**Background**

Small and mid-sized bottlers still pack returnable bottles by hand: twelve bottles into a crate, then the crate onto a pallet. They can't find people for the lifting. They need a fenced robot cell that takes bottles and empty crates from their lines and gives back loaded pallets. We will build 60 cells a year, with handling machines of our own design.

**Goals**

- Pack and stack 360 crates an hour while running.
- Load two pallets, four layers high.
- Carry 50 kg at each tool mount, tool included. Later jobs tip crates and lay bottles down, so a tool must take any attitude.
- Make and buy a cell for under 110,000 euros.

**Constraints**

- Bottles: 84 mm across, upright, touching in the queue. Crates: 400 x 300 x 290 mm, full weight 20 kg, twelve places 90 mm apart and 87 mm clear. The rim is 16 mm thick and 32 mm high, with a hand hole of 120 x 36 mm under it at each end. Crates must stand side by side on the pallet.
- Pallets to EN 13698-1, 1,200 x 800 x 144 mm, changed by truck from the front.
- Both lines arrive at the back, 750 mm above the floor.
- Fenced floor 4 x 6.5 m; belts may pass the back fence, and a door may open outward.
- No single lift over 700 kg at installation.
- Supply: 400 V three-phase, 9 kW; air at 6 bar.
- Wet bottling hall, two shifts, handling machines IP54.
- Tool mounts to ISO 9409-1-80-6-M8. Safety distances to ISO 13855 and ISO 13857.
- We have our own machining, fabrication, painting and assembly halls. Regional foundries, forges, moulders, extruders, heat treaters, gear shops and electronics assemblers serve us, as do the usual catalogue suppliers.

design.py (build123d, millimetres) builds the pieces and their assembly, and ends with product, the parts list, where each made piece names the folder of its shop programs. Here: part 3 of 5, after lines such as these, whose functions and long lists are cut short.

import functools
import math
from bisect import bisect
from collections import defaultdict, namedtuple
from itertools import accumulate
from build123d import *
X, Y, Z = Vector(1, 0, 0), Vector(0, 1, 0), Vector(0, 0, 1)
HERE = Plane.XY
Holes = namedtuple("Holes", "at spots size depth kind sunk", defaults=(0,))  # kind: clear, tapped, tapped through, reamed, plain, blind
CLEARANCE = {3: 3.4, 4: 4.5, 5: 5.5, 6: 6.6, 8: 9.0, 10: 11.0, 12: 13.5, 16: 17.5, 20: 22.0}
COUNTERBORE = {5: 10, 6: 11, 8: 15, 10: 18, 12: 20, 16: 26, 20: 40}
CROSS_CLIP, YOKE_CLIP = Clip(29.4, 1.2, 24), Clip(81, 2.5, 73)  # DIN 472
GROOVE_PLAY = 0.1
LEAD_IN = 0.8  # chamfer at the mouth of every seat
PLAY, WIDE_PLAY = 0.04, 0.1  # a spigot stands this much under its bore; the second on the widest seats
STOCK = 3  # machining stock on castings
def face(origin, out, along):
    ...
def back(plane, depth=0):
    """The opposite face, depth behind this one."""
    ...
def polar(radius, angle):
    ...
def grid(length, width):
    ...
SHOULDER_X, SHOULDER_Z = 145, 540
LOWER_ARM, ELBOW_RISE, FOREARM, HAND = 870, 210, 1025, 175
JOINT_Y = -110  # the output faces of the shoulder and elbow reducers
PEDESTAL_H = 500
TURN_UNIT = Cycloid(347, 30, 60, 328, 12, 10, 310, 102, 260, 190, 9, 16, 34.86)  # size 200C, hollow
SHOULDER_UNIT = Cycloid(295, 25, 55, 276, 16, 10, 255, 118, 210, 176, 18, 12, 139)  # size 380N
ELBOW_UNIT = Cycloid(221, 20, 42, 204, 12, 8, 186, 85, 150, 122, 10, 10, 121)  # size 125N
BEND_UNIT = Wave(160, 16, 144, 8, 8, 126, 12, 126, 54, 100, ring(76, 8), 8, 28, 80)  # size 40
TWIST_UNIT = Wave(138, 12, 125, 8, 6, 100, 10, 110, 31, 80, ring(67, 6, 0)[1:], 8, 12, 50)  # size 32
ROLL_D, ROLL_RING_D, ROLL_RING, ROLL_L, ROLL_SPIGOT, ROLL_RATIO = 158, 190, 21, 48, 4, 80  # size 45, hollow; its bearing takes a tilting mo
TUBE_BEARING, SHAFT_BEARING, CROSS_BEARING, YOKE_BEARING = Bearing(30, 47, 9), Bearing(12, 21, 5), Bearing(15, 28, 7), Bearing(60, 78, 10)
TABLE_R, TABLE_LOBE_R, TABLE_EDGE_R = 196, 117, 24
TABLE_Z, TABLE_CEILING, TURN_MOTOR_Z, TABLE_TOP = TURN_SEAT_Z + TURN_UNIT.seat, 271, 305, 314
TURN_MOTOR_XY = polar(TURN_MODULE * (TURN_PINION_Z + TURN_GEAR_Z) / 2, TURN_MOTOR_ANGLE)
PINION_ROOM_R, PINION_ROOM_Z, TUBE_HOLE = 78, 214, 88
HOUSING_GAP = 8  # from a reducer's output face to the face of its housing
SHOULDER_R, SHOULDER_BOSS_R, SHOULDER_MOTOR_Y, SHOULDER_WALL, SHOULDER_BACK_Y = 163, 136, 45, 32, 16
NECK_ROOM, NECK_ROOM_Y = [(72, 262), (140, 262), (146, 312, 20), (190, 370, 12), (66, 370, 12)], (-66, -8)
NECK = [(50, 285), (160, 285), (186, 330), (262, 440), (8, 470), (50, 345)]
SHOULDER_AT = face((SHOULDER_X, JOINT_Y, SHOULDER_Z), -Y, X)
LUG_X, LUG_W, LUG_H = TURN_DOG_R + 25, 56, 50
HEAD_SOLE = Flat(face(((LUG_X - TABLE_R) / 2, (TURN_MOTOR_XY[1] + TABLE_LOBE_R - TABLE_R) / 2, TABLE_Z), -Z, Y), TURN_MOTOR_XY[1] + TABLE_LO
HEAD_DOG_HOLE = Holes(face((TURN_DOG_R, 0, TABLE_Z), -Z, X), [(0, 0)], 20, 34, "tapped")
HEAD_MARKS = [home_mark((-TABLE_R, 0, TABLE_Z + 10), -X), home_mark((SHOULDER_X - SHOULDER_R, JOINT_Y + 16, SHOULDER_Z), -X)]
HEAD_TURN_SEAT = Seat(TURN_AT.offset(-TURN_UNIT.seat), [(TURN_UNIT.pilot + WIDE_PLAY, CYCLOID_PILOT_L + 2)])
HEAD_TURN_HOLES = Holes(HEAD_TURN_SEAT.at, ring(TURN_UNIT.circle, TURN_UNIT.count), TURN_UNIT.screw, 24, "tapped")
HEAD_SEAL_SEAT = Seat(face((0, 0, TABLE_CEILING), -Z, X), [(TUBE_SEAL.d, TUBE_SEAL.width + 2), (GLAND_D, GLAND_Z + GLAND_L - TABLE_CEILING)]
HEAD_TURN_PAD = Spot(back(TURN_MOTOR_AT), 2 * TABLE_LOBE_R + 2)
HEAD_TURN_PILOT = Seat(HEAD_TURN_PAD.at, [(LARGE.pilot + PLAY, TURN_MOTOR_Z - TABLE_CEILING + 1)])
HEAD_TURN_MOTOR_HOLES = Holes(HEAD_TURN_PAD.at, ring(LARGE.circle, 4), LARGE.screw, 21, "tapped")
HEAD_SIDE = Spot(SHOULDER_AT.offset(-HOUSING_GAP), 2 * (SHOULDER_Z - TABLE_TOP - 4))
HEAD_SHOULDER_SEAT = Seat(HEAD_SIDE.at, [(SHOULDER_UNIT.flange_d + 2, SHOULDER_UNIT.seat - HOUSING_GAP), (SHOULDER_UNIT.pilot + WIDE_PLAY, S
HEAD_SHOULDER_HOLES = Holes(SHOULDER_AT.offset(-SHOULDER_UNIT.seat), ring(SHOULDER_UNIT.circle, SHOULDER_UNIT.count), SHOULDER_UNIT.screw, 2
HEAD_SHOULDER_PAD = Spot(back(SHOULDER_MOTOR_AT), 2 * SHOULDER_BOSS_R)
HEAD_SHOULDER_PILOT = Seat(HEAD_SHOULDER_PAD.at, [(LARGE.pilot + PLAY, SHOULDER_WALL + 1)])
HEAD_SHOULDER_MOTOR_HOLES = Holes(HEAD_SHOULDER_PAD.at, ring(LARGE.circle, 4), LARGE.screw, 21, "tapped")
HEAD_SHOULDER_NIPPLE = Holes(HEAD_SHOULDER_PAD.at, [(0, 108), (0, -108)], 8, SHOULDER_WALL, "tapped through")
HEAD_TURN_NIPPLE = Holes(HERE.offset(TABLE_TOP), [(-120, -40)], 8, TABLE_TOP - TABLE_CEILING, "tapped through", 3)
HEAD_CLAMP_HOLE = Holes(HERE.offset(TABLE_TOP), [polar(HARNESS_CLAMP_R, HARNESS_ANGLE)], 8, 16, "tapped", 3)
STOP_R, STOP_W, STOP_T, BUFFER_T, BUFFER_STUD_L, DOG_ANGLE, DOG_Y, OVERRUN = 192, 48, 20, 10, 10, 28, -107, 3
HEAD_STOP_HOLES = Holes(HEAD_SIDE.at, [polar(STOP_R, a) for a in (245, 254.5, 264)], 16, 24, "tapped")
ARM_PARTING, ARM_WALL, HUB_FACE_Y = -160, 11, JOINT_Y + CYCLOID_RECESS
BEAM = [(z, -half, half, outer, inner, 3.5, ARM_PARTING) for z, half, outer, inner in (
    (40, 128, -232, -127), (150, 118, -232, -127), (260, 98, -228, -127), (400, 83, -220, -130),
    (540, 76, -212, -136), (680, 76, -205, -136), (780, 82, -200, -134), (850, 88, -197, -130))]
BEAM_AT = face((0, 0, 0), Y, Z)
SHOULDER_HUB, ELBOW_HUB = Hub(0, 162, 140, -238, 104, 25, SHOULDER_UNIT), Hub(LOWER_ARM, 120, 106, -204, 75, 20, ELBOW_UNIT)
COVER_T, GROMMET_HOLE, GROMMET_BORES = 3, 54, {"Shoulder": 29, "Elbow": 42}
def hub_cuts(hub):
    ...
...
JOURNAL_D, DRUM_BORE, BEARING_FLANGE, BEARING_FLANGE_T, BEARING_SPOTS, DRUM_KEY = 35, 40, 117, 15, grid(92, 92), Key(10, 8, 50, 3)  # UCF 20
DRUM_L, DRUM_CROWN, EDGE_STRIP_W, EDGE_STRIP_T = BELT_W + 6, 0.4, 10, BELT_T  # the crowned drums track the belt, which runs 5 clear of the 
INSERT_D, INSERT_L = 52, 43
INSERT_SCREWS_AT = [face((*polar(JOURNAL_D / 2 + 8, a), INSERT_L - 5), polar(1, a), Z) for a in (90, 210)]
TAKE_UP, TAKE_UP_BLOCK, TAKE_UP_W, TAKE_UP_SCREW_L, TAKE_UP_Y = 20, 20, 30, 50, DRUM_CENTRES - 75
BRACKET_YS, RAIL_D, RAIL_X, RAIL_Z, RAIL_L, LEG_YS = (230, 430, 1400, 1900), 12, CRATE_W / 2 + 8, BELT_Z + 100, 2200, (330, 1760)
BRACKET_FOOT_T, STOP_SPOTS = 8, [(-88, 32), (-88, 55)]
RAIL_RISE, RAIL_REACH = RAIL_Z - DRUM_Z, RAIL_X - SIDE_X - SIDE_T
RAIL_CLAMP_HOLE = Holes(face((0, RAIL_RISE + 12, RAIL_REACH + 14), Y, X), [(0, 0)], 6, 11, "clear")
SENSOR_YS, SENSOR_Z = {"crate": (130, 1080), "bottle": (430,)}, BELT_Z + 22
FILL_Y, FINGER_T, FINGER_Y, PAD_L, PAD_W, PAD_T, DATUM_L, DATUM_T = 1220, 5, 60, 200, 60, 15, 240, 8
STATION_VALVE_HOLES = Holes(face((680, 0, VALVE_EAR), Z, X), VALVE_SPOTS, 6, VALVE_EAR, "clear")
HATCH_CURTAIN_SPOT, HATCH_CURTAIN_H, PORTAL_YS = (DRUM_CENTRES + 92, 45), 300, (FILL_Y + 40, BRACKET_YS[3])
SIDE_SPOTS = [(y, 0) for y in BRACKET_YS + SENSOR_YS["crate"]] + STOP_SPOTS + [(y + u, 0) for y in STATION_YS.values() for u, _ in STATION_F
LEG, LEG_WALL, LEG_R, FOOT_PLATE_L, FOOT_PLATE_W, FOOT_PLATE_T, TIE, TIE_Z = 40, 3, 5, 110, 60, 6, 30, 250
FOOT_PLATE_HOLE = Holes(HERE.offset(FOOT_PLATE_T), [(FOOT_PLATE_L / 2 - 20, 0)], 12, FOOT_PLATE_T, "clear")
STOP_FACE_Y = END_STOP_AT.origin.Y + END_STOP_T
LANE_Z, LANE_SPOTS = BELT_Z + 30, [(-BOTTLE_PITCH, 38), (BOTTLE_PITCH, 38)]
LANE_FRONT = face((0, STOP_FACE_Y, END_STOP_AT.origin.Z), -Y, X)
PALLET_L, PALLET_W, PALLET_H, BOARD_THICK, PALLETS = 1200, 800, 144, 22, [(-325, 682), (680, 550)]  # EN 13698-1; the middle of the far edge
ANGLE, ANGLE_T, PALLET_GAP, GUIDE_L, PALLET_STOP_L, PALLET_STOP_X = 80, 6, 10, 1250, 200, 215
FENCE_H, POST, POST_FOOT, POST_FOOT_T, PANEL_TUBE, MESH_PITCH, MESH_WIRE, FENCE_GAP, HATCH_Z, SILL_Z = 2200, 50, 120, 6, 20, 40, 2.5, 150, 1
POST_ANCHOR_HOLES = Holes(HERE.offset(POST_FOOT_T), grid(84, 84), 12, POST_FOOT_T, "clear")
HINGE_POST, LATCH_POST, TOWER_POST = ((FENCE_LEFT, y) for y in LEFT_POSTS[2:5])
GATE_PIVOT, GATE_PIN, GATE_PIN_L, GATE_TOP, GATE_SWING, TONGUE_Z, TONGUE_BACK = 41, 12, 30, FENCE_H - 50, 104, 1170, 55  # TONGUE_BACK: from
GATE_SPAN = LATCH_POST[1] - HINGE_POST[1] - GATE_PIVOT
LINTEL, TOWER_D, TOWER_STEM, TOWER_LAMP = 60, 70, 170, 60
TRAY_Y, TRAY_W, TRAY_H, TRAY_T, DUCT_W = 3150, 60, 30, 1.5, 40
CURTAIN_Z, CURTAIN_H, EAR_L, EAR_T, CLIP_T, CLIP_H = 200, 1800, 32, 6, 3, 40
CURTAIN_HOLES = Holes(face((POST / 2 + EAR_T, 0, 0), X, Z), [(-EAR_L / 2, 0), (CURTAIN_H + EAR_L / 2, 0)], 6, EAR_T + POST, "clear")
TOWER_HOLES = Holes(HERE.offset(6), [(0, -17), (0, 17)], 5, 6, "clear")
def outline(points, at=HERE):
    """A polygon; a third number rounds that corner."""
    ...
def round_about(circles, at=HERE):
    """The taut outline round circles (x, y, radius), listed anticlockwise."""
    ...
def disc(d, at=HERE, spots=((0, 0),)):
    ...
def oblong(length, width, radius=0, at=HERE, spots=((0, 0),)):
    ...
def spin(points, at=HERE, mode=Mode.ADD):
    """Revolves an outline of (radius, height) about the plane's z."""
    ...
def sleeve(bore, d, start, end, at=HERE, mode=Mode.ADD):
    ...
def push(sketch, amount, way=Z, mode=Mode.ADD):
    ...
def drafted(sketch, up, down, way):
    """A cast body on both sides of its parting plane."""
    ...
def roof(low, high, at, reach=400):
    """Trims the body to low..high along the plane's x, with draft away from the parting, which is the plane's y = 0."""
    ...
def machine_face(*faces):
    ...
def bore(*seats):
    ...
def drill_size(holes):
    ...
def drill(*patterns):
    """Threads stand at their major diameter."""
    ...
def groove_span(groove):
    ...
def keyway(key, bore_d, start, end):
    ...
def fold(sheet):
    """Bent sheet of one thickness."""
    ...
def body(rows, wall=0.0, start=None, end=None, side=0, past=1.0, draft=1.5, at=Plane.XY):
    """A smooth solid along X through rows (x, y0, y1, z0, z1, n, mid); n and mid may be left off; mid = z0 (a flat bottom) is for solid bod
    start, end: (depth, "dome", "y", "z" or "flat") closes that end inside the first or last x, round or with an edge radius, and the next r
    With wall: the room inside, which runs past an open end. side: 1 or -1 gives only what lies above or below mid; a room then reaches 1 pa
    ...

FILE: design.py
# ================================================================ turning head
@functools.cache
def head_outside():
    side, pad = JOINT_Y + HOUSING_GAP - STOCK, SHOULDER_MOTOR_Y + STOCK
    with BuildPart() as casting:
        with BuildPart(mode=Mode.PRIVATE) as table:
            push(round_about([(0, 0, TABLE_R), (*TURN_MOTOR_XY, TABLE_LOBE_R)], HERE.offset(TABLE_Z - 12)), TABLE_TOP - TABLE_Z + 13)
            fillet(table.faces().sort_by(Axis.Z)[-1].edges(), TABLE_EDGE_R)
            roof(TABLE_Z - 5.9, TABLE_TOP, face((0, 0, 0), -X, Z))
        with BuildSketch(Plane.XZ) as tower:
            Polygon(*NECK, align=None)
            fillet(tower.vertices().filter_by_position(Axis.Y, 320, 350), 50)
            with Locations((SHOULDER_X, SHOULDER_Z)):
                Circle(SHOULDER_R + 2)
            fillet(tower.vertices().filter_by_position(Axis.Y, 395, 470), 40)
        drafted(tower.sketch, SHOULDER_BACK_Y, -side, Y)
        fillet(casting.faces().sort_by(Axis.Y)[-1].edges(), 10)
        spin([(0, 0), (SHOULDER_BOSS_R + 12, 0), (SHOULDER_BOSS_R + 11, SHOULDER_BACK_Y - 1), (SHOULDER_BOSS_R, SHOULDER_BACK_Y + 6, 8), (SHOULDER_BOSS_R - 4, pad), (0, pad)], face((SHOULDER_X, 0, SHOULDER_Z), Y, Z))
        add(table.part)
        drafted(outline([(TABLE_R - 16, TABLE_Z - STOCK), (LUG_X, TABLE_Z - STOCK), (LUG_X, TABLE_Z + LUG_H, 8), (TABLE_R - 16, TABLE_Z + LUG_H + 12)], Plane.XZ), LUG_W / 2, LUG_W / 2, Y)
    return casting.part


@functools.cache
def head_turn_room():
    r = TURN_UNIT.pilot / 2 - STOCK
    with BuildPart() as room:
        spin([(0, TABLE_Z - 12), (r, TABLE_Z - 12), (r, TABLE_CEILING, 8), (TUBE_HOLE / 2, TABLE_CEILING), (TUBE_HOLE / 2, TABLE_TOP + 2), (0, TABLE_TOP + 2)])
        spin([(0, PINION_ROOM_Z), (PINION_ROOM_R, PINION_ROOM_Z, 8), (PINION_ROOM_R, TABLE_CEILING, 6), (0, TABLE_CEILING)], face((*TURN_MOTOR_XY, 0), Z, X))
        push(outline(NECK_ROOM, Plane.XZ.offset(-NECK_ROOM_Y[0])), NECK_ROOM_Y[1] - NECK_ROOM_Y[0], Y)
    return room.part


def unit_room(unit, at, floor):
    """The cast pocket for a cycloidal reducer, with stock on its seat and pilot."""
    mouth = STOCK - HOUSING_GAP
    with BuildPart() as room:
        spin([(0, mouth), (unit.flange_d / 2 - 2, mouth), (unit.flange_d / 2 - 3.5, STOCK - unit.seat, 3), (unit.pilot / 2 - 2.2, STOCK - unit.seat), (unit.pilot / 2 - 4, -floor, 4), (0, -floor)], at)
    return room.part


@functools.cache
def head_shoulder_room():
    return unit_room(SHOULDER_UNIT, SHOULDER_AT, SHOULDER_MOTOR_Y - SHOULDER_WALL - JOINT_Y)

def make_head():
    with BuildPart() as head:
        add(head_outside())
        add([head_turn_room(), head_shoulder_room()], mode=Mode.SUBTRACT)
        machine_face(HEAD_SOLE, HEAD_TURN_PAD, HEAD_SIDE, HEAD_SHOULDER_PAD)
        bore(HEAD_TURN_SEAT, HEAD_SEAL_SEAT, HEAD_TURN_PILOT, HEAD_SHOULDER_SEAT, HEAD_SHOULDER_PILOT)
        drill(HEAD_TURN_HOLES, HEAD_TURN_MOTOR_HOLES, HEAD_TURN_NIPPLE, HEAD_CLAMP_HOLE, HEAD_SHOULDER_HOLES, HEAD_STOP_HOLES, HEAD_SHOULDER_MOTOR_HOLES, HEAD_SHOULDER_NIPPLE, HEAD_DOG_HOLE, *HEAD_MARKS)
    return head.part


def arc_band(inner, outer, ends, set_back=0, at=HERE):
    """Part of a ring. ends: (angle, the side on which the band lies); its end faces stand set_back from those rays."""
    arcs = []
    for r in (inner, outer):
        first, last = (angle + side * math.degrees(math.asin(set_back / r)) for angle, side in ends)
        arcs.append([polar(r, angle) for angle in (first, (first + last) / 2, last)])
    with BuildSketch(at) as sketch:
        with BuildLine():
            for arc in arcs:
                ThreePointArc(*arc)
            for end in (0, -1):
                Line(arcs[0][end], arcs[1][end])
        make_face()
    return sketch.sketch


def stop_band(stop):
    return arc_band(stop.r - STOP_W / 2, stop.r + STOP_W / 2, stop.ends, BUFFER_T)


def stop_outline(stop):
    with BuildSketch() as sketch:
        add(stop_band(stop))
        with Locations(*stop.holes.spots):
            Circle(CLEARANCE[stop.holes.size] / 2, mode=Mode.SUBTRACT)
    return sketch.sketch


def buffer_holes(stop):
    return [Holes(face(Vector(*polar(stop.r, a), STOP_T / 2) + Vector(polar(BUFFER_T, a + 90 * side)), polar(1, a - 90 * side), polar(1, a)), [(0, 0)], 8, BUFFER_STUD_L + 2, "tapped") for a, side in stop.ends]


def make_stop_plate(stop, *holes):
    with BuildPart() as plate:
        push(stop_outline(stop), STOP_T)
        drill(*buffer_holes(stop), *holes)
    return plate.part


# ================================================================ lower arm
@functools.cache
def lower_arm_outside():
    with BuildPart() as casting:
        add(body(BEAM, at=BEAM_AT))
        drafted(arc_band(SHOULDER_HUB.r - 20, STOP_R + STOP_W / 2, [(-DOG_ANGLE, 1), (DOG_ANGLE, -1)], at=face((0, ARM_PARTING, 0), Y, Z)), DOG_Y - ARM_PARTING, 0, Y)
        drafted(arc_band(ELBOW_HUB.r - 20, ELBOW_STOP_R + STOP_W / 2, [(-ELBOW_DOG_AT - ELBOW_DOG_ANGLE, 1), (ELBOW_DOG_ANGLE - ELBOW_DOG_AT, -1)], at=face((0, ARM_PARTING, LOWER_ARM), Y, -Z)), DOG_Y - ARM_PARTING, 0, Y)
        for hub in (SHOULDER_HUB, ELBOW_HUB):
            inner, outer = HUB_FACE_Y + STOCK, hub.outer - STOCK
            spin([(0, inner), (hub.r - 2, inner), (hub.r, ARM_PARTING - 1), (hub.r - 3, (ARM_PARTING + outer) / 2, 60), (hub.crown_r, outer), (0, outer)], face((0, 0, hub.z), Y, -Z if hub.z == 0 else Z))
    return casting.part


@functools.cache
def lower_arm_room():
    with BuildPart() as room:
        add(body(BEAM, ARM_WALL, past=-12, at=BEAM_AT))
        for hub in (SHOULDER_HUB, ELBOW_HUB):
            floor = JOINT_Y - hub.floor - STOCK + 1
            spin([(0, floor), (hub.dish, floor), (hub.dish + 2, hub.outer - STOCK), (0, hub.outer - STOCK)], face((0, 0, hub.z), Y, -Z if hub.z == 0 else Z))
    return room.part


def make_lower_arm():
    with BuildPart() as arm:
        add(lower_arm_outside())
        add(lower_arm_room(), mode=Mode.SUBTRACT)
        for cuts in (SHOULDER_CUTS, ELBOW_CUTS):
            machine_face(cuts.inner, cuts.outer, cuts.floor)
            bore(cuts.seat)
            drill(cuts.holes, cuts.cover_holes)
        drill(*ARM_MARKS)
    return arm.part


def cover_outline(hub):
    with BuildSketch() as sketch:
        Circle(hub.dish + 24)
        Circle(GROMMET_HOLE / 2, mode=Mode.SUBTRACT)
        with Locations(*hub_cuts(hub).cover_holes.spots):
            Circle(CLEARANCE[6] / 2, mode=Mode.SUBTRACT)
    return sketch.sketch


def make_hub_cover(hub):
    with BuildPart() as cover:
        push(cover_outline(hub), COVER_T)
    return cover.part


# ================================================================ elbow housing
def trefoil(middle, lobe, at):
    """The section of the gear room: a lobe for each motor round a middle circle."""
    return round_about([c for a in WRIST_MOTOR_ANGLES.values() for c in ((*polar(WRIST_CENTRES, a), lobe), (0.0, 0.0, middle))], at)


@functools.cache
def elbow_outside():
    side, pad = JOINT_Y + HOUSING_GAP - STOCK, ELBOW_MOTOR_Y + STOCK
    with BuildPart() as casting:
        with BuildPart(mode=Mode.PRIVATE) as case:
            push(trefoil(CASE_R, CASE_LOBE_R, CASE_AT.offset(10)), CASE_FRONT_X - WRIST_MOTOR_X + 20, -X)
            push(oblong(CASE_PAD_W, 60, 0, CASE_AT.offset(10), [(0, CASE_PAD_Z - ELBOW_RISE - 10)]), CASE_FRONT_X - WRIST_MOTOR_X + 20, -X)
            roof(WRIST_MOTOR_X - 5.5, CASE_FRONT_X + 5.5, HERE.offset(ELBOW_RISE))
            roof(0, CASE_PAD_Z + 5, face((CASE_FRONT_X, 0, 0), -X, Z))
        drafted(outline(BRIDGE, Plane.XZ), ELBOW_MOTOR_Y - 2, -BRIDGE_Y, Y)
        extrude(-outline(BRIDGE_POCKET, Plane.XZ.offset(-BRIDGE_Y)).face(), BRIDGE_WEB_Y - BRIDGE_Y, taper=2, mode=Mode.SUBTRACT)
        spin([(0, side), (ELBOW_R - 1, side), (ELBOW_R + 2, 0), (ELBOW_R - 6, pad), (0, pad)], face((0, 0, 0), Y, -X))
        drafted(oblong(ELBOW_STOP_PAD.width - 6, ELBOW_STOP_PAD.length - 6, 12, Plane.XZ, [(ELBOW_STOP_PAD.at.origin.X, 0)]), 0, -side, Y)
        add(case.part)
    return casting.part


@functools.cache
def elbow_gear_room(beyond=10):
    with BuildPart() as room:
        push(trefoil(ROOM_R, ROOM_LOBE_R, CASE_AT.offset(beyond)), CASE_FRONT_X + beyond - WRIST_MOTOR_X - CASE_WALL, -X)
        fillet(room.faces().sort_by(Axis.X)[0].edges(), 1.5)
    return room.part


@functools.cache
def elbow_unit_room():
    """A lobe thins the metal under the boss of the stop."""
    floor = ELBOW_MOTOR_Y - ELBOW_WALL - JOINT_Y
    with BuildPart() as room:
        push(oblong(60, 52, 14, ELBOW_AT.offset(-floor), [(ELBOW_UNIT.circle / 2, 0)]), 16, -Y)
        fillet(room.edges().filter_by(Plane.XZ), 3)
        add(unit_room(ELBOW_UNIT, ELBOW_AT, floor))
    return room.part


def make_elbow_housing():
    with BuildPart() as housing:
        add(elbow_outside())
        add([elbow_gear_room(), elbow_unit_room()], mode=Mode.SUBTRACT)
        machine_face(ELBOW_SIDE, ELBOW_PAD, ELBOW_STOP_PAD, CASE_FRONT, CASE_PAD, *CASE_MOTOR_PADS)
        bore(ELBOW_SEAT, ELBOW_PILOT, *CASE_PILOTS)
        drill(ELBOW_UNIT_HOLES, ELBOW_MOTOR_HOLES, ELBOW_NIPPLE, CASE_HOLES, CASE_DOWELS, CASE_PAD_HOLES, *CASE_MOTOR_HOLES, *CASE_PORTS, ELBOW_STOP.holes, *ELBOW_MARKS)
    return housing.part


@functools.cache
def roll_housing_casting():
    top, floor = NOSE_L + STOCK, ROLL_WALL + STOCK
    with BuildPart() as casting:
        drafted(trefoil(CASE_R, CASE_LOBE_R, HERE.offset(-STOCK)), ROLL_FLANGE + STOCK, 0, Z)
        fillet(casting.faces().sort_by(Axis.Z)[-1].edges(), 3)
        spin([(0, 0), (NOSE_R + 6, 0), (NOSE_R + 5.5, ROLL_FLANGE - 0.5), (NOSE_R + 1, ROLL_FLANGE + 3, 5), (NOSE_R - 2, top), (0, top)])
        spin([(0, floor), (ROLL_D / 2 - 4, floor, 3), (ROLL_D / 2 - 3, floor + 8), (ROLL_RING_D / 2 - 3, floor + 8, 3), (ROLL_RING_D / 2 - 1.5, top), (0, top)], mode=Mode.SUBTRACT)
    return casting.part


def make_roll_housing():
    with BuildPart() as housing:
        add(roll_housing_casting())
        machine_face(ROLL_BACK, ROLL_FRONT)
        bore(ROLL_SEAT)
        drill(ROLL_UNIT_HOLES, ROLL_CASE_HOLES, ROLL_DOWELS, *ROLL_MARKS)
    return housing.part


# ================================================================ forearm
def forearm_flow(less, start, end):
    """Revolves the cone and the slim tube, thinner by less; start and end are the points that close the outline."""
    cone = [(x, r - less) for x, r in FOREARM_LINE]
    with BuildSketch() as section_:
        with BuildLine():
            Polyline(*start, cone[0])
            Spline(*cone, tangents=((1, -0.05), (1, 0)))
            Line(cone[-1], (COLLAR_X + COLLAR_W, TUBE_R - less))
            Spline((COLLAR_X + COLLAR_W, TUBE_R - less), (NECK_X, NECK_R - less), tangents=((1, 0), (1, 0)))
            Polyline((NECK_X, NECK_R - less), *end, start[0])
        make_face()
    revolve(section_.sketch, Axis.X)


BARREL_AT = face((FOREARM, 0, 0), Y, X)


@functools.cache
def forearm_outside():
    seat, stub = BEND_SEAT_Y - STOCK, YOKE_BEARING.bore / 2 + STOCK
    with BuildPart() as casting:
        forearm_flow(0, [(FOREARM_X - 6, 0), (FOREARM_X - 2, ROOT_R)], [(FOREARM, NECK_R), (FOREARM, 0)])
        spin([(0, seat - 3), (BEND_FLANGE_R, seat + 1), (BEND_FLANGE_R, -43, 4), (BARREL_R, -28, 6), (BARREL_R, BARREL_Y + 1.5, 6), (stub, BARREL_Y + STOCK, 2), (stub, STUB_Y + 2), (0, STUB_Y + 4)], BARREL_AT)
    return casting.part


@functools.cache
def forearm_room():
    web, mouth = FRONT_BEARING_X - FOREARM_WEB, ROLL_D / 2 - 4
    with BuildPart() as room:
        forearm_flow(FOREARM_WALL, [(FOREARM_X - 8, 0), (FOREARM_X - 8, mouth), (FOREARM_X + 20, mouth)], [(web - 5, NECK_R - FOREARM_WALL), (web, NECK_R - FOREARM_WALL - 5), (web, FOREARM_WEB_HOLE / 2), (FOREARM + BARREL_R + 2, FOREARM_WEB_HOLE / 2), (FOREARM + BARREL_R + 2, 0)])
        spin([(0, BEND_SEAT_Y - 8), (BEND_UNIT.pilot / 2 - STOCK, BEND_SEAT_Y - 8), (BEND_UNIT.pilot / 2 - STOCK, -52), (BARREL_ROOM_R, -52), (BARREL_ROOM_R, BARREL_ROOM_Y, 4), (0, BARREL_ROOM_Y)], BARREL_AT)
    return room.part


def circlip_groove(x, y=CIRCLIP_Y, clip=CROSS_CLIP):
    sleeve(0, clip.groove, y, y + clip.width + GROOVE_PLAY, face((x, 0, 0), Y, X), Mode.SUBTRACT)


def make_forearm():
    with BuildPart() as forearm:
        add(forearm_outside())
        add(forearm_room(), mode=Mode.SUBTRACT)
        machine_face(FOREARM_ROOT, FOREARM_FRONT, FOREARM_BEND_FACE, FOREARM_STUB)
        r = STUB_D / 2
        spin([(r - LEAD_IN, 0), (r, -LEAD_IN), (r, -STUB_L), (STUB_CLEAR_D / 2, -STUB_L), (STUB_CLEAR_D / 2, 0)], FOREARM_STUB.at, Mode.SUBTRACT)
        bore(FOREARM_SEAT, FOREARM_FRONT_SEAT, FOREARM_BEND_SEAT, FOREARM_CROSS_SEAT)
        circlip_groove(FOREARM)
        drill(FOREARM_HOLES, FOREARM_BEND_HOLES, *BARREL_PORTS, *FOREARM_MARKS)
    return forearm.part


# ================================================================ wrist
BEVEL_BOX_AT, TWIST_AXIS = face((CROSS_X, 0, 0), Y, X), face((0, 0, 0), X, Y)


def cheek_outline(at):
    return round_about([(0, 0, CHEEK_R), (CROSS_X, 0, CHEEK_END_R)], at)


@functools.cache
def wrist_outside():
    with BuildPart() as casting:
        with BuildPart(mode=Mode.PRIVATE) as cheek:
            push(cheek_outline(CHEEK_AT.offset(6)), CHEEK_FACE_Y + 7 - CHEEK_INNER_Y, -Y)
            fillet(cheek.faces().sort_by(Axis.Y)[0].edges(), 10)
            roof(CHEEK_INNER_Y, CHEEK_FACE_Y + 4, face((0, 0, 0), X, Y))
        spin([(0, 84), (20, 85), (TWIST_R, TWIST_CONE_X, 8), (TWIST_R, TWIST_FRONT_X + 2), (0, TWIST_FRONT_X + 5)], TWIST_AXIS)
        spin([(0, -BEVEL_BOX_R), (BEVEL_BOX_R, -BEVEL_BOX_R + 1, 18), (BEVEL_BOX_R, CHEEK_INNER_Y + 10), (0, CHEEK_INNER_Y + 10)], BEVEL_BOX_AT)
        drafted(oblong(YOKE_PAD_L, 52, 5, HERE, [(YOKE_PAD_X, YOKE_PAD_Y - STOCK + 26)]), YOKE_PAD_W / 2, YOKE_PAD_W / 2, Z)
        add(cheek.part)
    return casting.part


@functools.cache
def wrist_room(beyond=6):
    r, mouth = BEVEL_BOX_R - BEVEL_WALL, TWIST_UNIT.pilot / 2 - 4
    with BuildPart() as room:
        spin([(0, 96), (30, 96), (mouth, 105, 5), (mouth, TWIST_SEAT_X + STOCK), (TWIST_UNIT.flange_d / 2 - 3, TWIST_SEAT_X + STOCK, 3), (TWIST_UNIT.flange_d / 2 - 3, TWIST_FRONT_X + beyond), (0, TWIST_FRONT_X + beyond)], TWIST_AXIS)
        spin([(0, -r + 2), (r, -r + 2, 12), (r, BARREL_ROOM_Y, 2), (0, BARREL_ROOM_Y)], BEVEL_BOX_AT)
    return room.part


def make_wrist_housing():
    with BuildPart() as housing:
        add(wrist_outside())
        add(wrist_room(), mode=Mode.SUBTRACT)
        machine_face(WRIST_FRONT, WRIST_CHEEK_FACE, WRIST_PAD)
        with BuildSketch(CHEEK_AT):
            with Locations((CROSS_X / 2, 0)):
                SlotCenterToCenter(CROSS_X, 2 * CHEEK_ROOM_R)
        extrude(amount=CHEEK_FLOOR_Y - CHEEK_FACE_Y, mode=Mode.SUBTRACT)
        bore(WRIST_TWIST_SEAT, WRIST_YOKE_SEAT, WRIST_CROSS_SEAT)
        circlip_groove(CROSS_X)
        circlip_groove(0, YOKE_CLIP_Y, YOKE_CLIP)
        drill(WRIST_TWIST_HOLES, WRIST_COVER_HOLES, WRIST_PAD_HOLES, WRIST_PAD_DOWEL, *WRIST_PORT_MOUTHS, *WRIST_PORTS, *WRIST_MARKS)
    return housing.part


def make_wrist_cover():
    with BuildPart() as cover:
        push(cheek_outline(HERE), WRIST_COVER_T)
        fillet(cover.faces().sort_by(Axis.Z)[-1].edges(), WRIST_COVER_EDGE)
        drill(COVER_HOLES, COVER_PLUG_HOLES)
    return cover.part


@functools.cache
def wrist_cheek_casting():
    rim, cup, pad = -CHEEK_SKIRT - STOCK, BEND_UNIT.flange_d / 2 - 1, CHEEK_ARM_Z - STOCK
    with BuildPart() as casting:
        drafted(round_about([(0, 0, CHEEK_CUP_R + 1), (CHEEK_TIP_X, 0, CHEEK_TIP_R)], HERE.offset(CHEEK_PARTING)), CHEEK_T - CHEEK_PARTING, CHEEK_PARTING - pad, Z)
        fillet(casting.faces().sort_by(Axis.Z)[-1].edges(), CHEEK_T - CHEEK_PARTING - 1)
        spin([(0, pad + 1), (CHEEK_CUP_R, pad + 1), (CHEEK_CUP_R - 0.7, rim), (0, rim)])
        spin([(0, -2 - STOCK), (cup - 2, -2 - STOCK, 4), (cup, rim), (0, rim)], mode=Mode.SUBTRACT)
    return casting.part


def make_wrist_cheek():
    with BuildPart() as cheek:
        add(wrist_cheek_casting())
        machine_face(CUP_RIM, CUP_PAD)
        bore(CUP_SEAT)
        drill(CUP_OUTPUT_HOLES, CUP_PAD_HOLES, CUP_DOWEL, *CUP_MARKS)
    return cheek.part


# ================================================================ hose pack
def make_folded(sheet, *holes):
    with BuildPart() as part:
        fold(sheet)
        drill(*(h._replace(depth=h.depth - STOCK + 0.01) if h.kind != "plain" else h for h in holes))
    return part.part


def make_junction():
    """The block in which the harness parts into motor leads and tool hose."""
    with BuildPart() as block:
        push(oblong(JUNCTION_L, JUNCTION_W, 5), JUNCTION_H)
        push(oblong(24, 2 * JUNCTION_SPOTS[1][1] + 20, 5), 4)
        push(disc(CLEARANCE[6], HERE, JUNCTION_SPOTS), 4, Z, Mode.SUBTRACT)
        push(oblong(JUNCTION_L - 6, JUNCTION_W - 6, 2), JUNCTION_H - 3, Z, Mode.SUBTRACT)
    return block.part


def make_hose_box():
    with BuildPart() as box:
        push(outline(HOSE_BOX), HOSE_BOX_T)
        fillet(box.faces().sort_by(Axis.Z)[-1].edges(), 12)
        push(disc(FEED_HOSE_D + 12, HOSE_INLET), 80, -X)
        push(oblong(40, 20, 0, HOSE_INLET.offset(-40), [(20, 2)]), 36, -X)
        push(disc(8, HERE, BRACKET_BOX_HOLES.spots), 18, Z, Mode.SUBTRACT)
    return box.part


def make_hose_guide():
    with BuildPart() as guide:
        sleeve(GUIDE_BORE, GUIDE_D, -GUIDE_W / 2, GUIDE_W / 2, face((0, 0, GUIDE_Z + 8), X, Y))
        push(oblong(GUIDE_W, 30, 0, HERE.offset(HOSE_BOX_T)), 8)
    return guide.part


def make_collar(upper):
    """Half of the clamp round the forearm; the upper one bears the hose ring. Its axis is x."""
    with BuildPart() as half:
        sleeve(2 * TUBE_R, 2 * (TUBE_R + COLLAR_T), -COLLAR_W / 2, COLLAR_W / 2, TWIST_AXIS)
        push(oblong(COLLAR_W, 32, 5, HERE, [(0, COLLAR_LUG - 8), (0, 8 - COLLAR_LUG)]), 16)
        sleeve(0, 2 * TUBE_R, -COLLAR_W, COLLAR_W, TWIST_AXIS, Mode.SUBTRACT)
        split(bisect_by=HERE.offset(1))
        push(disc(CLEARANCE[8] if upper else 8, HERE, COLLAR_SPOTS), 16, Z, Mode.SUBTRACT)
        if upper:
            push(oblong(36, 30, 4, HERE.offset(TUBE_R + 4)), RING_Z - RING_BORE / 2 - TUBE_R - 8)
            spin([(RING_BORE / 2, -20, 8), (RING_BORE / 2 + 18, -20, 6), (RING_BORE / 2 + 18, 20, 6), (RING_BORE / 2, 20, 8)], face((0, 0, RING_Z), X, Y))
    return half.part


# ================================================================ pedestal
def plate_outline(length, width, radius, *holes):
    with BuildSketch() as sketch:
        RectangleRounded(length, width, radius)
        for d, spots in holes:
            add(disc(d, HERE, spots), mode=Mode.SUBTRACT)
    return sketch.sketch


def floor_plate_outline():
    return plate_outline(FLOOR_PLATE_L, FLOOR_PLATE_W, 10, (CLEARANCE[20], ANCHOR_HOLES.spots))


def top_plate_outline():
    with BuildSketch() as sketch:
        RectangleRounded(TOP_PLATE, TOP_PLATE, 20)
        with Locations((CABLE_WAY_X, 0)):
            RectangleRounded(CABLE_WAY_L, CABLE_WAY_W, CABLE_WAY_R, mode=Mode.SUBTRACT)
    return sketch.sketch


def make_plate(flat, thickness, *holes):
    with BuildPart() as plate:
        push(flat, thickness)
        drill(*holes)
    return plate.part


def make_box_tube(side, wall, radius, length):
    with BuildPart() as tube:
        with BuildSketch():
            RectangleRounded(side, side, radius)
            RectangleRounded(side - 2 * wall, side - 2 * wall, radius - wall, mode=Mode.SUBTRACT)
        extrude(amount=length)
    return tube.part


def make_anchor(size, grip):
    """A floor anchor with washer and nut, down to the floor"""
    with BuildPart() as anchor:
        spin([(0, -grip), (size / 2, -grip), (size / 2, 0), (0.95 * size, 0), (0.95 * size, 3), (size / 2, 3), (size / 2, size + 6), (size / 2 - 1, size + 7), (0, size + 7)])
        with BuildSketch(HERE.offset(3)):
            RegularPolygon(0.75 * size, 6, major_radius=False)
        extrude(amount=0.85 * size)
    return anchor.part


def make_buffer():
    with BuildPart() as buffer:
        push(oblong(STOP_W - 4, STOP_T - 2, 3), BUFFER_T)
        push(disc(8), BUFFER_STUD_L, -Z)
    return buffer.part

def make_end_cap():
    with BuildPart() as cap:
        spin([(END_CAP_D / 2 - 2, 0), (END_CAP_D / 2, 0), (END_CAP_D / 2, END_CAP_T), (0, END_CAP_T), (0, END_CAP_T - 2), (END_CAP_D / 2 - 2, END_CAP_T - 2)])
    return cap.part


# ================================================================ tools
def make_tool_plate(length, width, *holes):
    with BuildPart() as plate:
        push(oblong(length, width, TOOL_PLATE_R), TOOL_PLATE_T)
        bore(TOOL_SEAT)
        drill(TOOL_HOLES, TOOL_DOWEL, *holes)
    return plate.part


def make_cylinder(size):
    front = END_PLATE_AT.offset(CYLINDER_FRONT)
    with BuildPart() as cylinder:
        push(oblong(CYLINDER_W, CYLINDER_H, 3, front), size.length, -Y)
        for u, d in CYLINDER_RODS:
            push(disc(d + 0.06, front, [(u, 0)]), size.length - 3, -Y, Mode.SUBTRACT)
        push(disc(8, HERE, cylinder_threads(size)), 14, Z, Mode.SUBTRACT)
        if size is JAW_CYLINDER:
            push(disc(PORT_THREAD, cylinder_ports(size)[0]), PORT_L, -X, Mode.SUBTRACT)
    return cylinder.part


def make_cylinder_rods(size):
    """Drawn in; the rods end on the floors of their bores."""
    with BuildPart() as rods:
        push(oblong(JAW_W, JAW_H, 3, END_PLATE_AT), END_PLATE_T, -Y)
        for u, d in CYLINDER_RODS:
            push(disc(d, END_PLATE_AT, [(u, 0)]), size.length - 3 - CYLINDER_FRONT, -Y)
        push(disc(8, END_PLATE_AT, END_PLATE_SPOTS), END_PLATE_T, -Y, Mode.SUBTRACT)
    return rods.part


def make_check_valve():
    """It keeps the air behind the piston if a tube bursts or the supply fails, until the other port is fed."""
    with BuildPart() as valve:
        spin([(2, -PORT_L), (PORT_THREAD / 2, -PORT_L), (PORT_THREAD / 2, 0), (8, 0), (8, CHECK_VALVE_L - 8), (6, CHECK_VALVE_L - 8), (6, CHECK_VALVE_L), (2, CHECK_VALVE_L)])
    return valve.part


def jaw_outline():
    return plate_outline(JAW_W, JAW_H, 3, (CLEARANCE[8], JAW_HOLES.spots))


def claw_outline():
    """x runs down from the cylinder's middle and y out from the jaw. The sloped tooth leads into the crate, and the notch's bevels onto the rim."""
    top, under = RIM_DROP - CYLINDER_H / 2 - CLAW_PLAY, RIM_DROP - CYLINDER_H / 2 + RIM_H + CLAW_PLAY
    return outline([(-JAW_H / 2, 0), (under + CLAW_TOOTH, 0), (under + CLAW_TOOTH, 8), (under + 7, CLAW_TIP), (under + 3, CLAW_TIP), (under, CLAW_TIP - 3), (under, CLAW_BACK),
                    (top, CLAW_BACK), (top, CLAW_TIP - 3), (top - 3, CLAW_TIP), (top - 12, CLAW_TIP), (top - 24, CLAW_BACK), (-JAW_H / 2, CLAW_BACK)])


def make_valve():
    """A valve terminal under its cover, with the gland for the tool hose on top."""
    with BuildPart() as valve:
        push(oblong(VALVE_L, VALVE_W, 6), VALVE_H)
        fillet(valve.faces().sort_by(Axis.Z)[-1].edges(), 4)
        push(oblong(2 * VALVE_SPOTS[1][0] + 18, 20, 4), VALVE_EAR)
        push(disc(HOSE_D + 12, HERE.offset(VALVE_H)), 22)
        push(disc(CLEARANCE[6], HERE, VALVE_SPOTS), VALVE_EAR, Z, Mode.SUBTRACT)
    return valve.part


def frame_outline():
    with BuildSketch() as sketch:
        RectangleRounded(FRAME, FRAME, FRAME_R)
        add(oblong(*FRAME_WINDOW, 10, HERE, FRAME_WINDOWS), mode=Mode.SUBTRACT)
    return sketch.sketch


def slide_tongue(play, length, mode):
    """The T that guides a slide's table; it runs along y."""
    neck, head, top, under = 12 + play, 22 + play, 6 - play, 16 + play
    push(outline([(-neck, SLIDE_H + 1), (-neck, under), (-head, under), (-head, top), (head, top), (head, under), (neck, under), (neck, SLIDE_H + 1)], Plane.XZ.offset(SLIDE_TONGUE / 2)), length, Y, mode)


def make_row_slide():
    with BuildPart() as slide:
        push(oblong(SLIDE_L, SLIDE_W, 3), SLIDE_H - 0.5)
        slide_tongue(0.03, SLIDE_TONGUE + SLIDE_STROKE, Mode.SUBTRACT)
        push(disc(FRAME_SLIDE_HOLES.size, HERE, SLIDE_SPOTS), 14, Z, Mode.SUBTRACT)
    return slide.part


def make_slide_table():
    under = HERE.offset(SLIDE_H + SLIDE_TABLE_T)
    with BuildPart() as table:
        push(oblong(SLIDE_L, SLIDE_W, 3, under), SLIDE_TABLE_T, -Z)
        slide_tongue(0, SLIDE_TONGUE, Mode.ADD)
        push(disc(ROW_BAR_HOLES.size, under, ROW_BAR_HOLES.spots), SLIDE_TABLE_T, -Z, Mode.SUBTRACT)
        push(disc(COUNTERBORE[10], under), 10.5, -Z, Mode.SUBTRACT)
    return table.part


def row_bar_outline():
    return plate_outline(ROW_BAR_L, ROW_BAR_W, 6, *((drill_size(holes), holes.spots) for holes in (ROW_BAR_HOLES, ROW_STEM_HOLES)))


def make_stem():
    with BuildPart() as stem:
        spin([(5, 0), (STEM_D / 2, 0), (STEM_D / 2, STEM_L), (3, STEM_L), (3, 20), (5, 20)])
    return stem.part


def make_cup():
    """A gripping tulip: air swells its rubber sleeve round the bottle's neck."""
    with BuildPart() as cup:
        spin([(3, 0), (CUP_D / 2 - 8, 0), (CUP_D / 2, 14, 6), (CUP_D / 2, CUP_L), (CUP_D / 2 - 3, CUP_L), (17, CUP_L - 22), (17, 20), (3, 20)], HERE.offset(STEM_L))
    return cup.part


# ================================================================ conveyors
def side_outline():
    with BuildSketch() as sketch:
        with Locations((DRUM_CENTRES / 2, 0)):
            RectangleRounded(DRUM_CENTRES + 2 * SIDE_END, SIDE_H, 8)
        with Locations((-SIDE_END, 0), (DRUM_CENTRES + SIDE_END, 0)):
            SlotCenterToCenter(2 * SIDE_END, JOURNAL_D + 3, mode=Mode.SUBTRACT)
        with Locations(*((DRUM_CENTRES + TAKE_UP / 2 + u, v) for u, v in BEARING_SPOTS)):
            SlotCenterToCenter(TAKE_UP, CLEARANCE[12], mode=Mode.SUBTRACT)
        add([disc(CLEARANCE[12], HERE, BEARING_SPOTS), disc(CLEARANCE[8], HERE, SIDE_SPOTS), disc(CLEARANCE[6], STATION_VALVE_HOLES.at.offset(-VALVE_EAR), VALVE_SPOTS)], mode=Mode.SUBTRACT)
    return sketch.sketch


def bed_outline():
    return oblong(2 * SIDE_X, DRUM_CENTRES - 2 * BED_GAP)


def edge_strip_outline():
    return oblong(EDGE_STRIP_W, DRUM_CENTRES - 2 * BED_GAP)


def foot_plate_outline():
    return plate_outline(FOOT_PLATE_L, FOOT_PLATE_W, 6, (CLEARANCE[12], FOOT_PLATE_HOLE.spots), (10, [(-25, 0)]))


def datum_outline():
    """y runs from the crate's side to the conveyor's edge; both ends lead in."""
    half, width = DATUM_L / 2, SIDE_X + SIDE_T - CRATE_W / 2
    return outline([(-half, width), (-half, 8), (30 - half, 0), (half - 30, 0), (half, 8), (half, width)])


def pad_outline():
    return oblong(PAD_L, PAD_W, 6)


def make_drum():
    """A lagged, crowned shell on two hubs."""
    r, hub, half = DRUM_D / 2, DRUM_BORE / 2 + 0.1, DRUM_L / 2
    with BuildPart() as drum:
        spin([(hub, -half), (r - DRUM_CROWN, -half), (r, -half / 2), (r, half / 2), (r - DRUM_CROWN, half), (hub, half), (hub, half - 8), (r - 5, half - 8), (r - 5, 8 - half), (hub, 8 - half)])
    return drum.part


def make_hatch_curtain():
    """Its foot is bolted to the side plate, z outward, and its body stands over that plate."""
    rise = SIDE_H / 2 + 5 - HATCH_CURTAIN_SPOT[1]
    with BuildPart() as curtain:
        push(oblong(26, rise + 30, 4, HERE, [(0, rise / 2)]), BRACKET_FOOT_T)
        push(oblong(26, HATCH_CURTAIN_H, 3, HERE.offset(BRACKET_FOOT_T), [(0, rise + HATCH_CURTAIN_H / 2)]), 24, -Z)
        push(disc(CLEARANCE[8]), BRACKET_FOOT_T, Z, Mode.SUBTRACT)
    return curtain.part


def make_sensor():
    """A photoelectric switch on its bracket; it stands on the side plate, z outward, and looks over it."""
    rise = SENSOR_Z - DRUM_Z
    with BuildPart() as sensor:
        push(oblong(26, rise + 30, 4, HERE, [(0, rise / 2)]), BRACKET_FOOT_T)
        push(oblong(20, 32, 3, HERE, [(0, rise)]), 32)
        push(disc(CLEARANCE[8]), BRACKET_FOOT_T, Z, Mode.SUBTRACT)
    return sensor.part


def make_belt():
    with BuildPart() as belt:
        with BuildSketch(face((0, DRUM_CENTRES / 2, DRUM_Z), X, Y)):
            SlotCenterToCenter(DRUM_CENTRES, DRUM_D + 2 * BELT_T)
            SlotCenterToCenter(DRUM_CENTRES, DRUM_D, mode=Mode.SUBTRACT)
        extrude(amount=BELT_W / 2, both=True)
    return belt.part


def bearing_flange():
    push(plate_outline(BEARING_FLANGE, BEARING_FLANGE, 12, (14, BEARING_SPOTS)), BEARING_FLANGE_T)


def make_flange_bearing():
    with BuildPart() as housing:
        bearing_flange()
        spin([(0, 0), (46, 0), (44, 34, 6), (0, 34)])
        sleeve(0, INSERT_D + 0.1, 0, 35, mode=Mode.SUBTRACT)
    return housing.part


def make_bearing_insert():
    with BuildPart() as insert:
        sleeve(JOURNAL_D, INSERT_D, 0, INSERT_L)
        for at in INSERT_SCREWS_AT:
            push(disc(8, at.offset(1)), 12, -at.z_dir, Mode.SUBTRACT)
    return insert.part


def make_gear_motor():
    with BuildPart() as case:
        bearing_flange()
        spin([(0, 0), (40, 0), (40, 28), (52, 28, 4), (52, 100, 8), (0, 100)])
        spin([(0, 30), (36, 30), (36, 60), (58, 60, 5), (58, 200, 14), (0, 200)], face((0, 0, 66), X, Y))
        sleeve(0, 52.1, 0, 101, mode=Mode.SUBTRACT)
        sleeve(0, 72, 53.9, 78.1, mode=Mode.SUBTRACT)
    return case.part


def make_hollow_shaft():
    with BuildPart() as shaft:
        sleeve(JOURNAL_D + PLAY, 52, 2, 98)
        sleeve(52, 70, 54, 78)  # worm wheel
        keyway(DRUM_KEY, JOURNAL_D, 2, 98)
    return shaft.part


def make_rail_bracket():
    """It stands on the side plate, z outward. A screw draws its slit jaws shut on the back of the rail, whose face stays free."""
    rise, nose = RAIL_RISE, RAIL_REACH - 3
    with BuildPart() as bracket:
        side = face((-16, 0, 0), X, Y)
        push(outline([(-22, 0), (-22, BRACKET_FOOT_T), (22, BRACKET_FOOT_T), (70, 62, 24), (rise + 12, 62, 20), (rise + 12, nose), (rise - 12, nose), (rise - 12, 34, 10), (82, 34, 10), (62, 0)], side), 32, X)
        push(disc(RAIL_D, side, [(rise, RAIL_REACH)]), 32, X, Mode.SUBTRACT)
        push(oblong(2, 40, 0, side, [(rise, RAIL_REACH + 20)]), 32, X, Mode.SUBTRACT)
        push(disc(drill_size(RAIL_CLAMP_HOLE), RAIL_CLAMP_HOLE.at), RAIL_CLAMP_HOLE.depth, -Y, Mode.SUBTRACT)
        push(disc(RAIL_CLAMP_HOLE.size, RAIL_CLAMP_HOLE.at), 24, -Y, Mode.SUBTRACT)
        push(disc(CLEARANCE[8]), BRACKET_FOOT_T, Z, Mode.SUBTRACT)
    return bracket.part


def make_lane_guide():
    """Two portals and the end stop carry the walls of three lanes; a bar stops the bottles where the belt is still flat."""
    (first, last), outer, top, foot = PORTAL_YS, SIDE_X + SIDE_T, BELT_Z + 340, BRACKET_FOOT_T
    with BuildPart() as guide:
        for y in (first, last):
            push(outline([(-outer - foot, DRUM_Z - 20), (-outer, DRUM_Z - 20), (-outer, top - 10), (outer, top - 10), (outer, DRUM_Z - 20), (outer + foot, DRUM_Z - 20), (outer + foot, top), (-outer - foot, top)], Plane.XZ.offset(20 - y)), 40, Y)
        for lane in (-1.5, -0.5, 0.5, 1.5):
            wall = face((lane * BOTTLE_PITCH - 2, 0, 0), X, Y)
            push(outline([(STOP_FACE_Y, LANE_Z), (DRUM_CENTRES, LANE_Z), (DRUM_CENTRES, RAIL_Z), (last + 20, RAIL_Z), (last + 20, top - 5), (last - 20, top - 5), (last - 20, RAIL_Z),
                          (first + 20, RAIL_Z), (first + 20, top - 5), (first - 20, top - 5), (first - 20, RAIL_Z), (STOP_FACE_Y, RAIL_Z)], wall), 4, X)
        push(oblong(3 * BOTTLE_PITCH, 20, 0, HERE.offset(LANE_Z), [(0, STOP_FACE_Y + 10), (0, -10)]), RAIL_Z - LANE_Z)
        push(disc(8, LANE_FRONT, LANE_SPOTS), 18, Y, Mode.SUBTRACT)
        for side in (1, -1):
            push(disc(CLEARANCE[8], face((side * outer, 0, DRUM_Z), X, Y), [(first, 0), (last, 0)]), foot, X * side, Mode.SUBTRACT)
    return guide.part


# ================================================================ what the cell handles, and its fence
def make_crate():
    with BuildPart() as crate:
        push(oblong(CRATE_W, CRATE_L, 20), CRATE_H)
        push(oblong(CRATE_W - 2 * CRATE_WALL, CRATE_L - 2 * CRATE_WALL, 14, HERE.offset(CRATE_WALL)), CRATE_H - RIM_H - CRATE_WALL, Z, Mode.SUBTRACT)
        push(oblong(CRATE_W - 2 * CRATE_WALL, CRATE_L - 2 * RIM_T, 14, HERE.offset(CRATE_H)), RIM_H, -Z, Mode.SUBTRACT)
        extrude(oblong(HAND_HOLE_W, HAND_HOLE_H, 8, Plane.XZ, [(0, CRATE_H - RIM_H - HAND_HOLE_H / 2)]), CRATE_L, both=True, mode=Mode.SUBTRACT)
        extrude(oblong(100, 80, 8, Plane.XZ, [(-60, 160), (60, 160)]), CRATE_L, both=True, mode=Mode.SUBTRACT)
        extrude(oblong(100, 120, 8, Plane.YZ, [(-118, 190), (0, 190), (118, 190)]), CRATE_W, both=True, mode=Mode.SUBTRACT)
        push(oblong(3, CRATE_L - CRATE_WALL, 0, HERE, [(u * BOTTLE_PITCH, 0) for u in (-0.5, 0.5)]), 110)
        push(oblong(CRATE_W - CRATE_WALL, 3, 0, HERE, [(0, v * BOTTLE_PITCH) for v in (-1, 0, 1)]), 110)
    return crate.part


def make_pallet():
    runners, rows = [(-350, 100), (0, 145), (350, 100)], [(0, v * (PALLET_L - 145) / 2) for v in (-1, 0, 1)]
    with BuildPart() as pallet:
        for x, width in runners:
            push(oblong(width, PALLET_L, 0, HERE, [(x, 0)]), BOARD_THICK)
            push(oblong(width, 145, 0, HERE.offset(BOARD_THICK), [(x, y) for _, y in rows]), PALLET_H - 3 * BOARD_THICK)
        push(oblong(PALLET_W, 145, 0, HERE.offset(PALLET_H - 2 * BOARD_THICK), rows), BOARD_THICK)
        for x, width in ((-327.5, 145), (-164, 100), (0, 145), (164, 100), (327.5, 145)):
            push(oblong(width, PALLET_L, 0, HERE.offset(PALLET_H - BOARD_THICK), [(x, 0)]), BOARD_THICK)
    return pallet.part


def angle_holes(length):
    return Holes(face((ANGLE / 2 + 6, ANGLE_T, 0), Y, Z), [(40, 0), (length - 40, 0)], 12, ANGLE_T, "clear")


def make_angle(length):
    with BuildPart() as angle:
        push(outline([(0, 0), (ANGLE, 0), (ANGLE, ANGLE_T), (ANGLE_T, ANGLE_T), (ANGLE_T, ANGLE), (0, ANGLE)]), length)
        drill(angle_holes(length))
    return angle.part


def make_post():
    with BuildPart() as post:
        push(oblong(POST_FOOT, POST_FOOT, 8), POST_FOOT_T)
        push(oblong(POST, POST, 3), FENCE_H)
        push(disc(TOWER_HOLES.size, HERE.offset(FENCE_H), TOWER_HOLES.spots), 10, -Z, Mode.SUBTRACT)
        drill(CURTAIN_HOLES._replace(at=face((POST / 2, 0, CURTAIN_Z), X, Z)), POST_ANCHOR_HOLES)
    return post.part


def framed_mesh(width, height, middle):
    with BuildSketch(middle) as frame:
        Rectangle(width, height)
        Rectangle(width - 2 * PANEL_TUBE, height - 2 * PANEL_TUBE, mode=Mode.SUBTRACT)
        if height > FENCE_H / 2:
            Rectangle(width, PANEL_TUBE)
    extrude(frame.sketch, PANEL_TUBE / 2, both=True)
    across, up = (2 * math.ceil((side - 2 * PANEL_TUBE - MESH_PITCH) / (2 * MESH_PITCH)) for side in (width, height))
    upright, level = Box(MESH_WIRE, height - PANEL_TUBE, MESH_WIRE, mode=Mode.PRIVATE), Box(width - PANEL_TUBE, MESH_WIRE, MESH_WIRE, mode=Mode.PRIVATE)
    add([middle.offset(side * (MESH_WIRE / 2 + 0.05)).location * at * wire.solid() for side, wire, counts in ((1, upright, (across, 1)), (-1, level, (1, up)))
         for at in GridLocations(MESH_PITCH, MESH_PITCH, *counts).local_locations])


def make_mesh_panel(width, bottom, top):
    """Four clips hold it between its posts."""
    height = top - bottom
    middle = face((width / 2, 0, bottom + height / 2), Y, X)
    with BuildPart() as panel:
        framed_mesh(width - 8, height, middle)
        extrude(oblong(10, 40, 0, middle, grid(width - 10, height - 300)), PANEL_TUBE / 2, both=True)
    return panel.part


def make_gate_leaf():
    """It turns about z and reaches along x; y is outside. Shut, its tongue lies in the head of the gate switch."""
    half, edge, height = PANEL_TUBE / 2, GATE_SPAN - POST / 2 - 5, GATE_TOP - FENCE_GAP
    lock = face((GATE_SPAN - TONGUE_BACK, 0, TONGUE_Z), -Y, X)
    with BuildPart() as leaf:
        framed_mesh(edge + half, height, face(((edge - half) / 2, 0, FENCE_GAP + height / 2), Y, X))
        extrude(oblong(90, 220, 0, lock, [(-30, -60)]), half, both=True)  # lock plate
        push(oblong(30, 30, 3, lock), POST / 2 + CLIP_T, -Y)
        push(oblong(16, 4, 0, lock), POST / 2 + CLIP_T + 24, -Y)  # tongue
        push(oblong(20, 150, 6, lock, [(-30, -70)]), 65, Y)  # handle
        push(oblong(20, 110, 0, lock.offset(-half), [(-30, -70)]), 38, Y, Mode.SUBTRACT)
        for z, inward in ((FENCE_GAP, Z), (GATE_TOP, -Z)):
            push(disc(GATE_PIN + 0.2, HERE.offset(z)), GATE_PIN_L + 2, inward, Mode.SUBTRACT)
    return leaf.part


def make_gate_hinge():
    """A collar on the post, with an arm and a pin; the upper one hangs upside down, so that the leaf can't be lifted out."""
    with BuildPart() as piece:
        push(oblong(POST + 2 * CLIP_T, POST + 2 * CLIP_T, 6), CLIP_H, -Z)
        push(oblong(30, 30, 4, HERE, [(0, GATE_PIVOT - 2)]), CLIP_H, -Z)
        push(disc(GATE_PIN, HERE, [(0, GATE_PIVOT)]), GATE_PIN_L)
        push(oblong(POST, POST, 3), CLIP_H, -Z, Mode.SUBTRACT)
    return piece.part


def make_post_unit(unit):
    """The post's middle is the origin; the unit stands on the side towards +x."""
    front = POST / 2 + CLIP_T
    with BuildPart() as piece:
        push(oblong(unit.depth, unit.width, 4, HERE, [(front + unit.depth / 2, 0)]), unit.height)
        if unit.height == CURTAIN_H:
            push(oblong(CURTAIN_H + 2 * EAR_L, unit.width - 8, 3, CURTAIN_HOLES.at, [(CURTAIN_H / 2, 0)]), EAR_T, -X)
            drill(CURTAIN_HOLES)
        else:
            push(oblong(2 * front, 2 * front, 0, HERE.offset((unit.height - CLIP_H) / 2), [(CLIP_T, 0)]), CLIP_H)
        push(oblong(POST, POST), unit.height, Z, Mode.SUBTRACT)
        if unit.knob:
            spin([(0, 0), (11, 0), (11, 16), (unit.knob / 2, 16), (unit.knob / 2, 28, 6), (0, 28)], face((front + unit.depth, 0, unit.height / 2), X, Y))
        if unit.head:
            mouth = face((front, -TONGUE_BACK, TONGUE_Z - unit.z), X, Y)
            push(oblong(TONGUE_BACK + 20, unit.head, 0, mouth, [(TONGUE_BACK / 2 - 10, 0)]), unit.depth, X)
            push(oblong(22, 8, 0, mouth), 28, X, Mode.SUBTRACT)
    return piece.part


def make_lintel():
    span = LATCH_POST[1] - HINGE_POST[1] + POST
    with BuildPart() as lintel:
        push(oblong(LINTEL, LINTEL, 5, face((0, -POST / 2, LINTEL / 2), Y, X)), span, Y)
    return lintel.part


def make_tray(width, length):
    """A channel along x."""
    with BuildPart() as tray:
        push(oblong(length, width), TRAY_H)
        push(oblong(length, width - 2 * TRAY_T, 0, HERE.offset(TRAY_T)), TRAY_H, Z, Mode.SUBTRACT)
    return tray.part


def make_tower_foot():
    with BuildPart() as foot:
        spin([(0, 0), (POST / 2, 0), (POST / 2, 6), (11, 6), (11, TOWER_STEM - 50), (TOWER_D / 2, TOWER_STEM - 40), (TOWER_D / 2, TOWER_STEM), (0, TOWER_STEM)])
        drill(TOWER_HOLES)
    return foot.part


# ================================================================ where each copy goes, in the order of assembly
PLACES, BODIES = defaultdict(list), defaultdict(list, cell=[])
ORDER, JOINS, JOINTS, COUPLES, DRIVES, TOOLS, CABLES, MOUNTED, STOPS, FOLLOWERS = ([] for _ in range(10))
Frames = namedtuple("Frames", "base head lower elbow forearm wrist flange")


def place(at):
    return at.location if isinstance(at, Plane) else at


def point(at, *local):
    return [round(v, 3) + 0 for v in (place(at) * Pos(*local)).position]


def way(at, local=Z):
    return [round(v, 6) + 0 for v in (place(at) * Pos(local)).position - place(at).position]


def spun(at, angle):
    return place(at) * Rot(0, 0, angle)


def bend_of(pose):
    return -90 - pose.elbow + pose.shoulder


def frames(pose):
    base = Pos(pose.x, pose.y, PEDESTAL_H) * Rot(0, 0, 180)
    head = base * Rot(0, 0, pose.turn)
    lower = head * Pos(SHOULDER_X, 0, SHOULDER_Z) * Rot(0, pose.shoulder, 0)
    elbow = lower * Pos(0, 0, LOWER_ARM) * Rot(0, -pose.elbow, 0)
    forearm = elbow * Pos(0, 0, ELBOW_RISE)
    wrist = forearm * Pos(FOREARM, 0, 0) * Rot(0, -bend_of(pose), 0)
    return Frames(base, head, lower, elbow, forearm, wrist, wrist * spun(face((HAND, 0, 0), X, Z), pose.turn))


def book(piece, body, *places):
    """Adds copies of a piece to a body, and gives their names."""
    first = len(PLACES[piece]) + 1
    PLACES[piece] += map(place, places)
    names = [f"{piece}-{first + k}" for k in range(len(places))]
    BODIES[body] += names
    return names


def join(kind, first, *others):
    JOINS.extend([first, other, kind] for other in others)


class Bench:
    """A group that is built aside, or the cell itself. Things come along the z of a frame, from behind it if travel is negative."""

    def __init__(self, name=None):
        self.name, self.steps = name, [] if name else ORDER

    def put(self, names, at=None, travel=0, path=()):
        step = {"put": list(names)}
        if path:
            step["path"] = [way(at, Vector(move)) for move in path]
        elif travel:
            step.update({"from": way(at, Z if travel > 0 else -Z), "travel": abs(travel)})
        self.steps.append(step)

    def fit(self, piece, body, at, travel=0, path=()):
        name, = book(piece, body, at)
        self.put([name], at, travel, path)
        return name

    def fit_all(self, piece, body, at, spots, travel):
        names = book(piece, body, *(place(at) * Pos(*spot) for spot in spots))
        self.put(names, at, travel)
        return names

    def screws(self, body, frame, holes, length, above=0, aside=None):
        """aside: where something stands over the screws, they come from that side or the opposite one."""
        at, piece, lift = place(frame) * holes.at.offset(above - holes.sunk).location, f"Screw M{holes.size}x{length}", length + holes.sunk + 2
        if not aside:
            return self.fit_all(piece, body, at, holes.spots, lift)
        return [self.fit(piece, body, at * Pos(*spot), path=[(0, 0, lift + 12), tuple(Vector(aside) * math.copysign(1, Vector(aside).dot(Vector(spot))))]) for spot in holes.spots]

    def bolts(self, frame, holes, length, grip, nut_path=((0, 0, 30),)):
        """Screws with nuts, in the cell; grip: from the head to the nut."""
        for spot in holes.spots:
            self.fit(f"Nut M{holes.size}", "cell", place(frame) * holes.at.location * Pos(*spot) * back(HERE, grip).location, path=nut_path)
        self.screws("cell", frame, holes, length)

    def key(self, body, frame, seat, slide=0):
        """slide: it comes along the shaft, and drops into its seat."""
        return self.fit(f"Key {seat.key.width}x{seat.key.height}x{seat.key.length}", body, frame * seat.at.location, 10, [(0, 0, seat.key.height - seat.key.proud + 0.3), (slide, 0, 0)] if slide else ())

    def clip(self, body, frame, groove, shaft_copy, travel=0, path=()):
        at = place(frame) * Pos(0, 0, groove_span(groove)[0] + GROOVE_PLAY / 2)
        join("snap", self.fit(f"Shaft circlip {groove.shaft}", body, at, travel * groove.way, path), shaft_copy)

    def grease(self, body, frame, *ports, flush=False):
        """A nipple in the first hole, unless that must be flush too, and a plug in the second."""
        places = [place(frame) * holes.at.offset(-holes.sunk).location * Pos(*spot) for holes in ports for spot in holes.spots]
        for piece, at in zip(("Grease plug" if flush else "Grease nipple", "Grease plug"), places):
            self.fit(piece, body, at, 30)

    def dowels(self, body, frame, holes, length, host):
        at = place(frame) * holes.at.offset(1 - holes.depth).location
        join("press", host, *self.fit_all(f"Dowel {holes.size}x{length}", body, at, holes.spots, holes.depth + 5))

    def bearing(self, piece, inner, outer, at, travel):
        """inner and outer: the body and the copy on which each ring is pressed."""
        rings = book(f"{piece} inner ring", inner[0], at) + book(f"{piece} outer ring", outer[0], at) + book(f"{piece} ball set", outer[0], at)
        self.put(rings, at, travel)
        for ring_, (_, seat) in zip(rings, (inner, outer)):
            if seat:
                join("press", ring_, seat)
        return rings

    def take(self, group, at=None, travel=0, path=()):
        ORDER.append({"group": group.name, "steps": group.steps})
        self.put([f"@{group.name}"], at, travel, path)
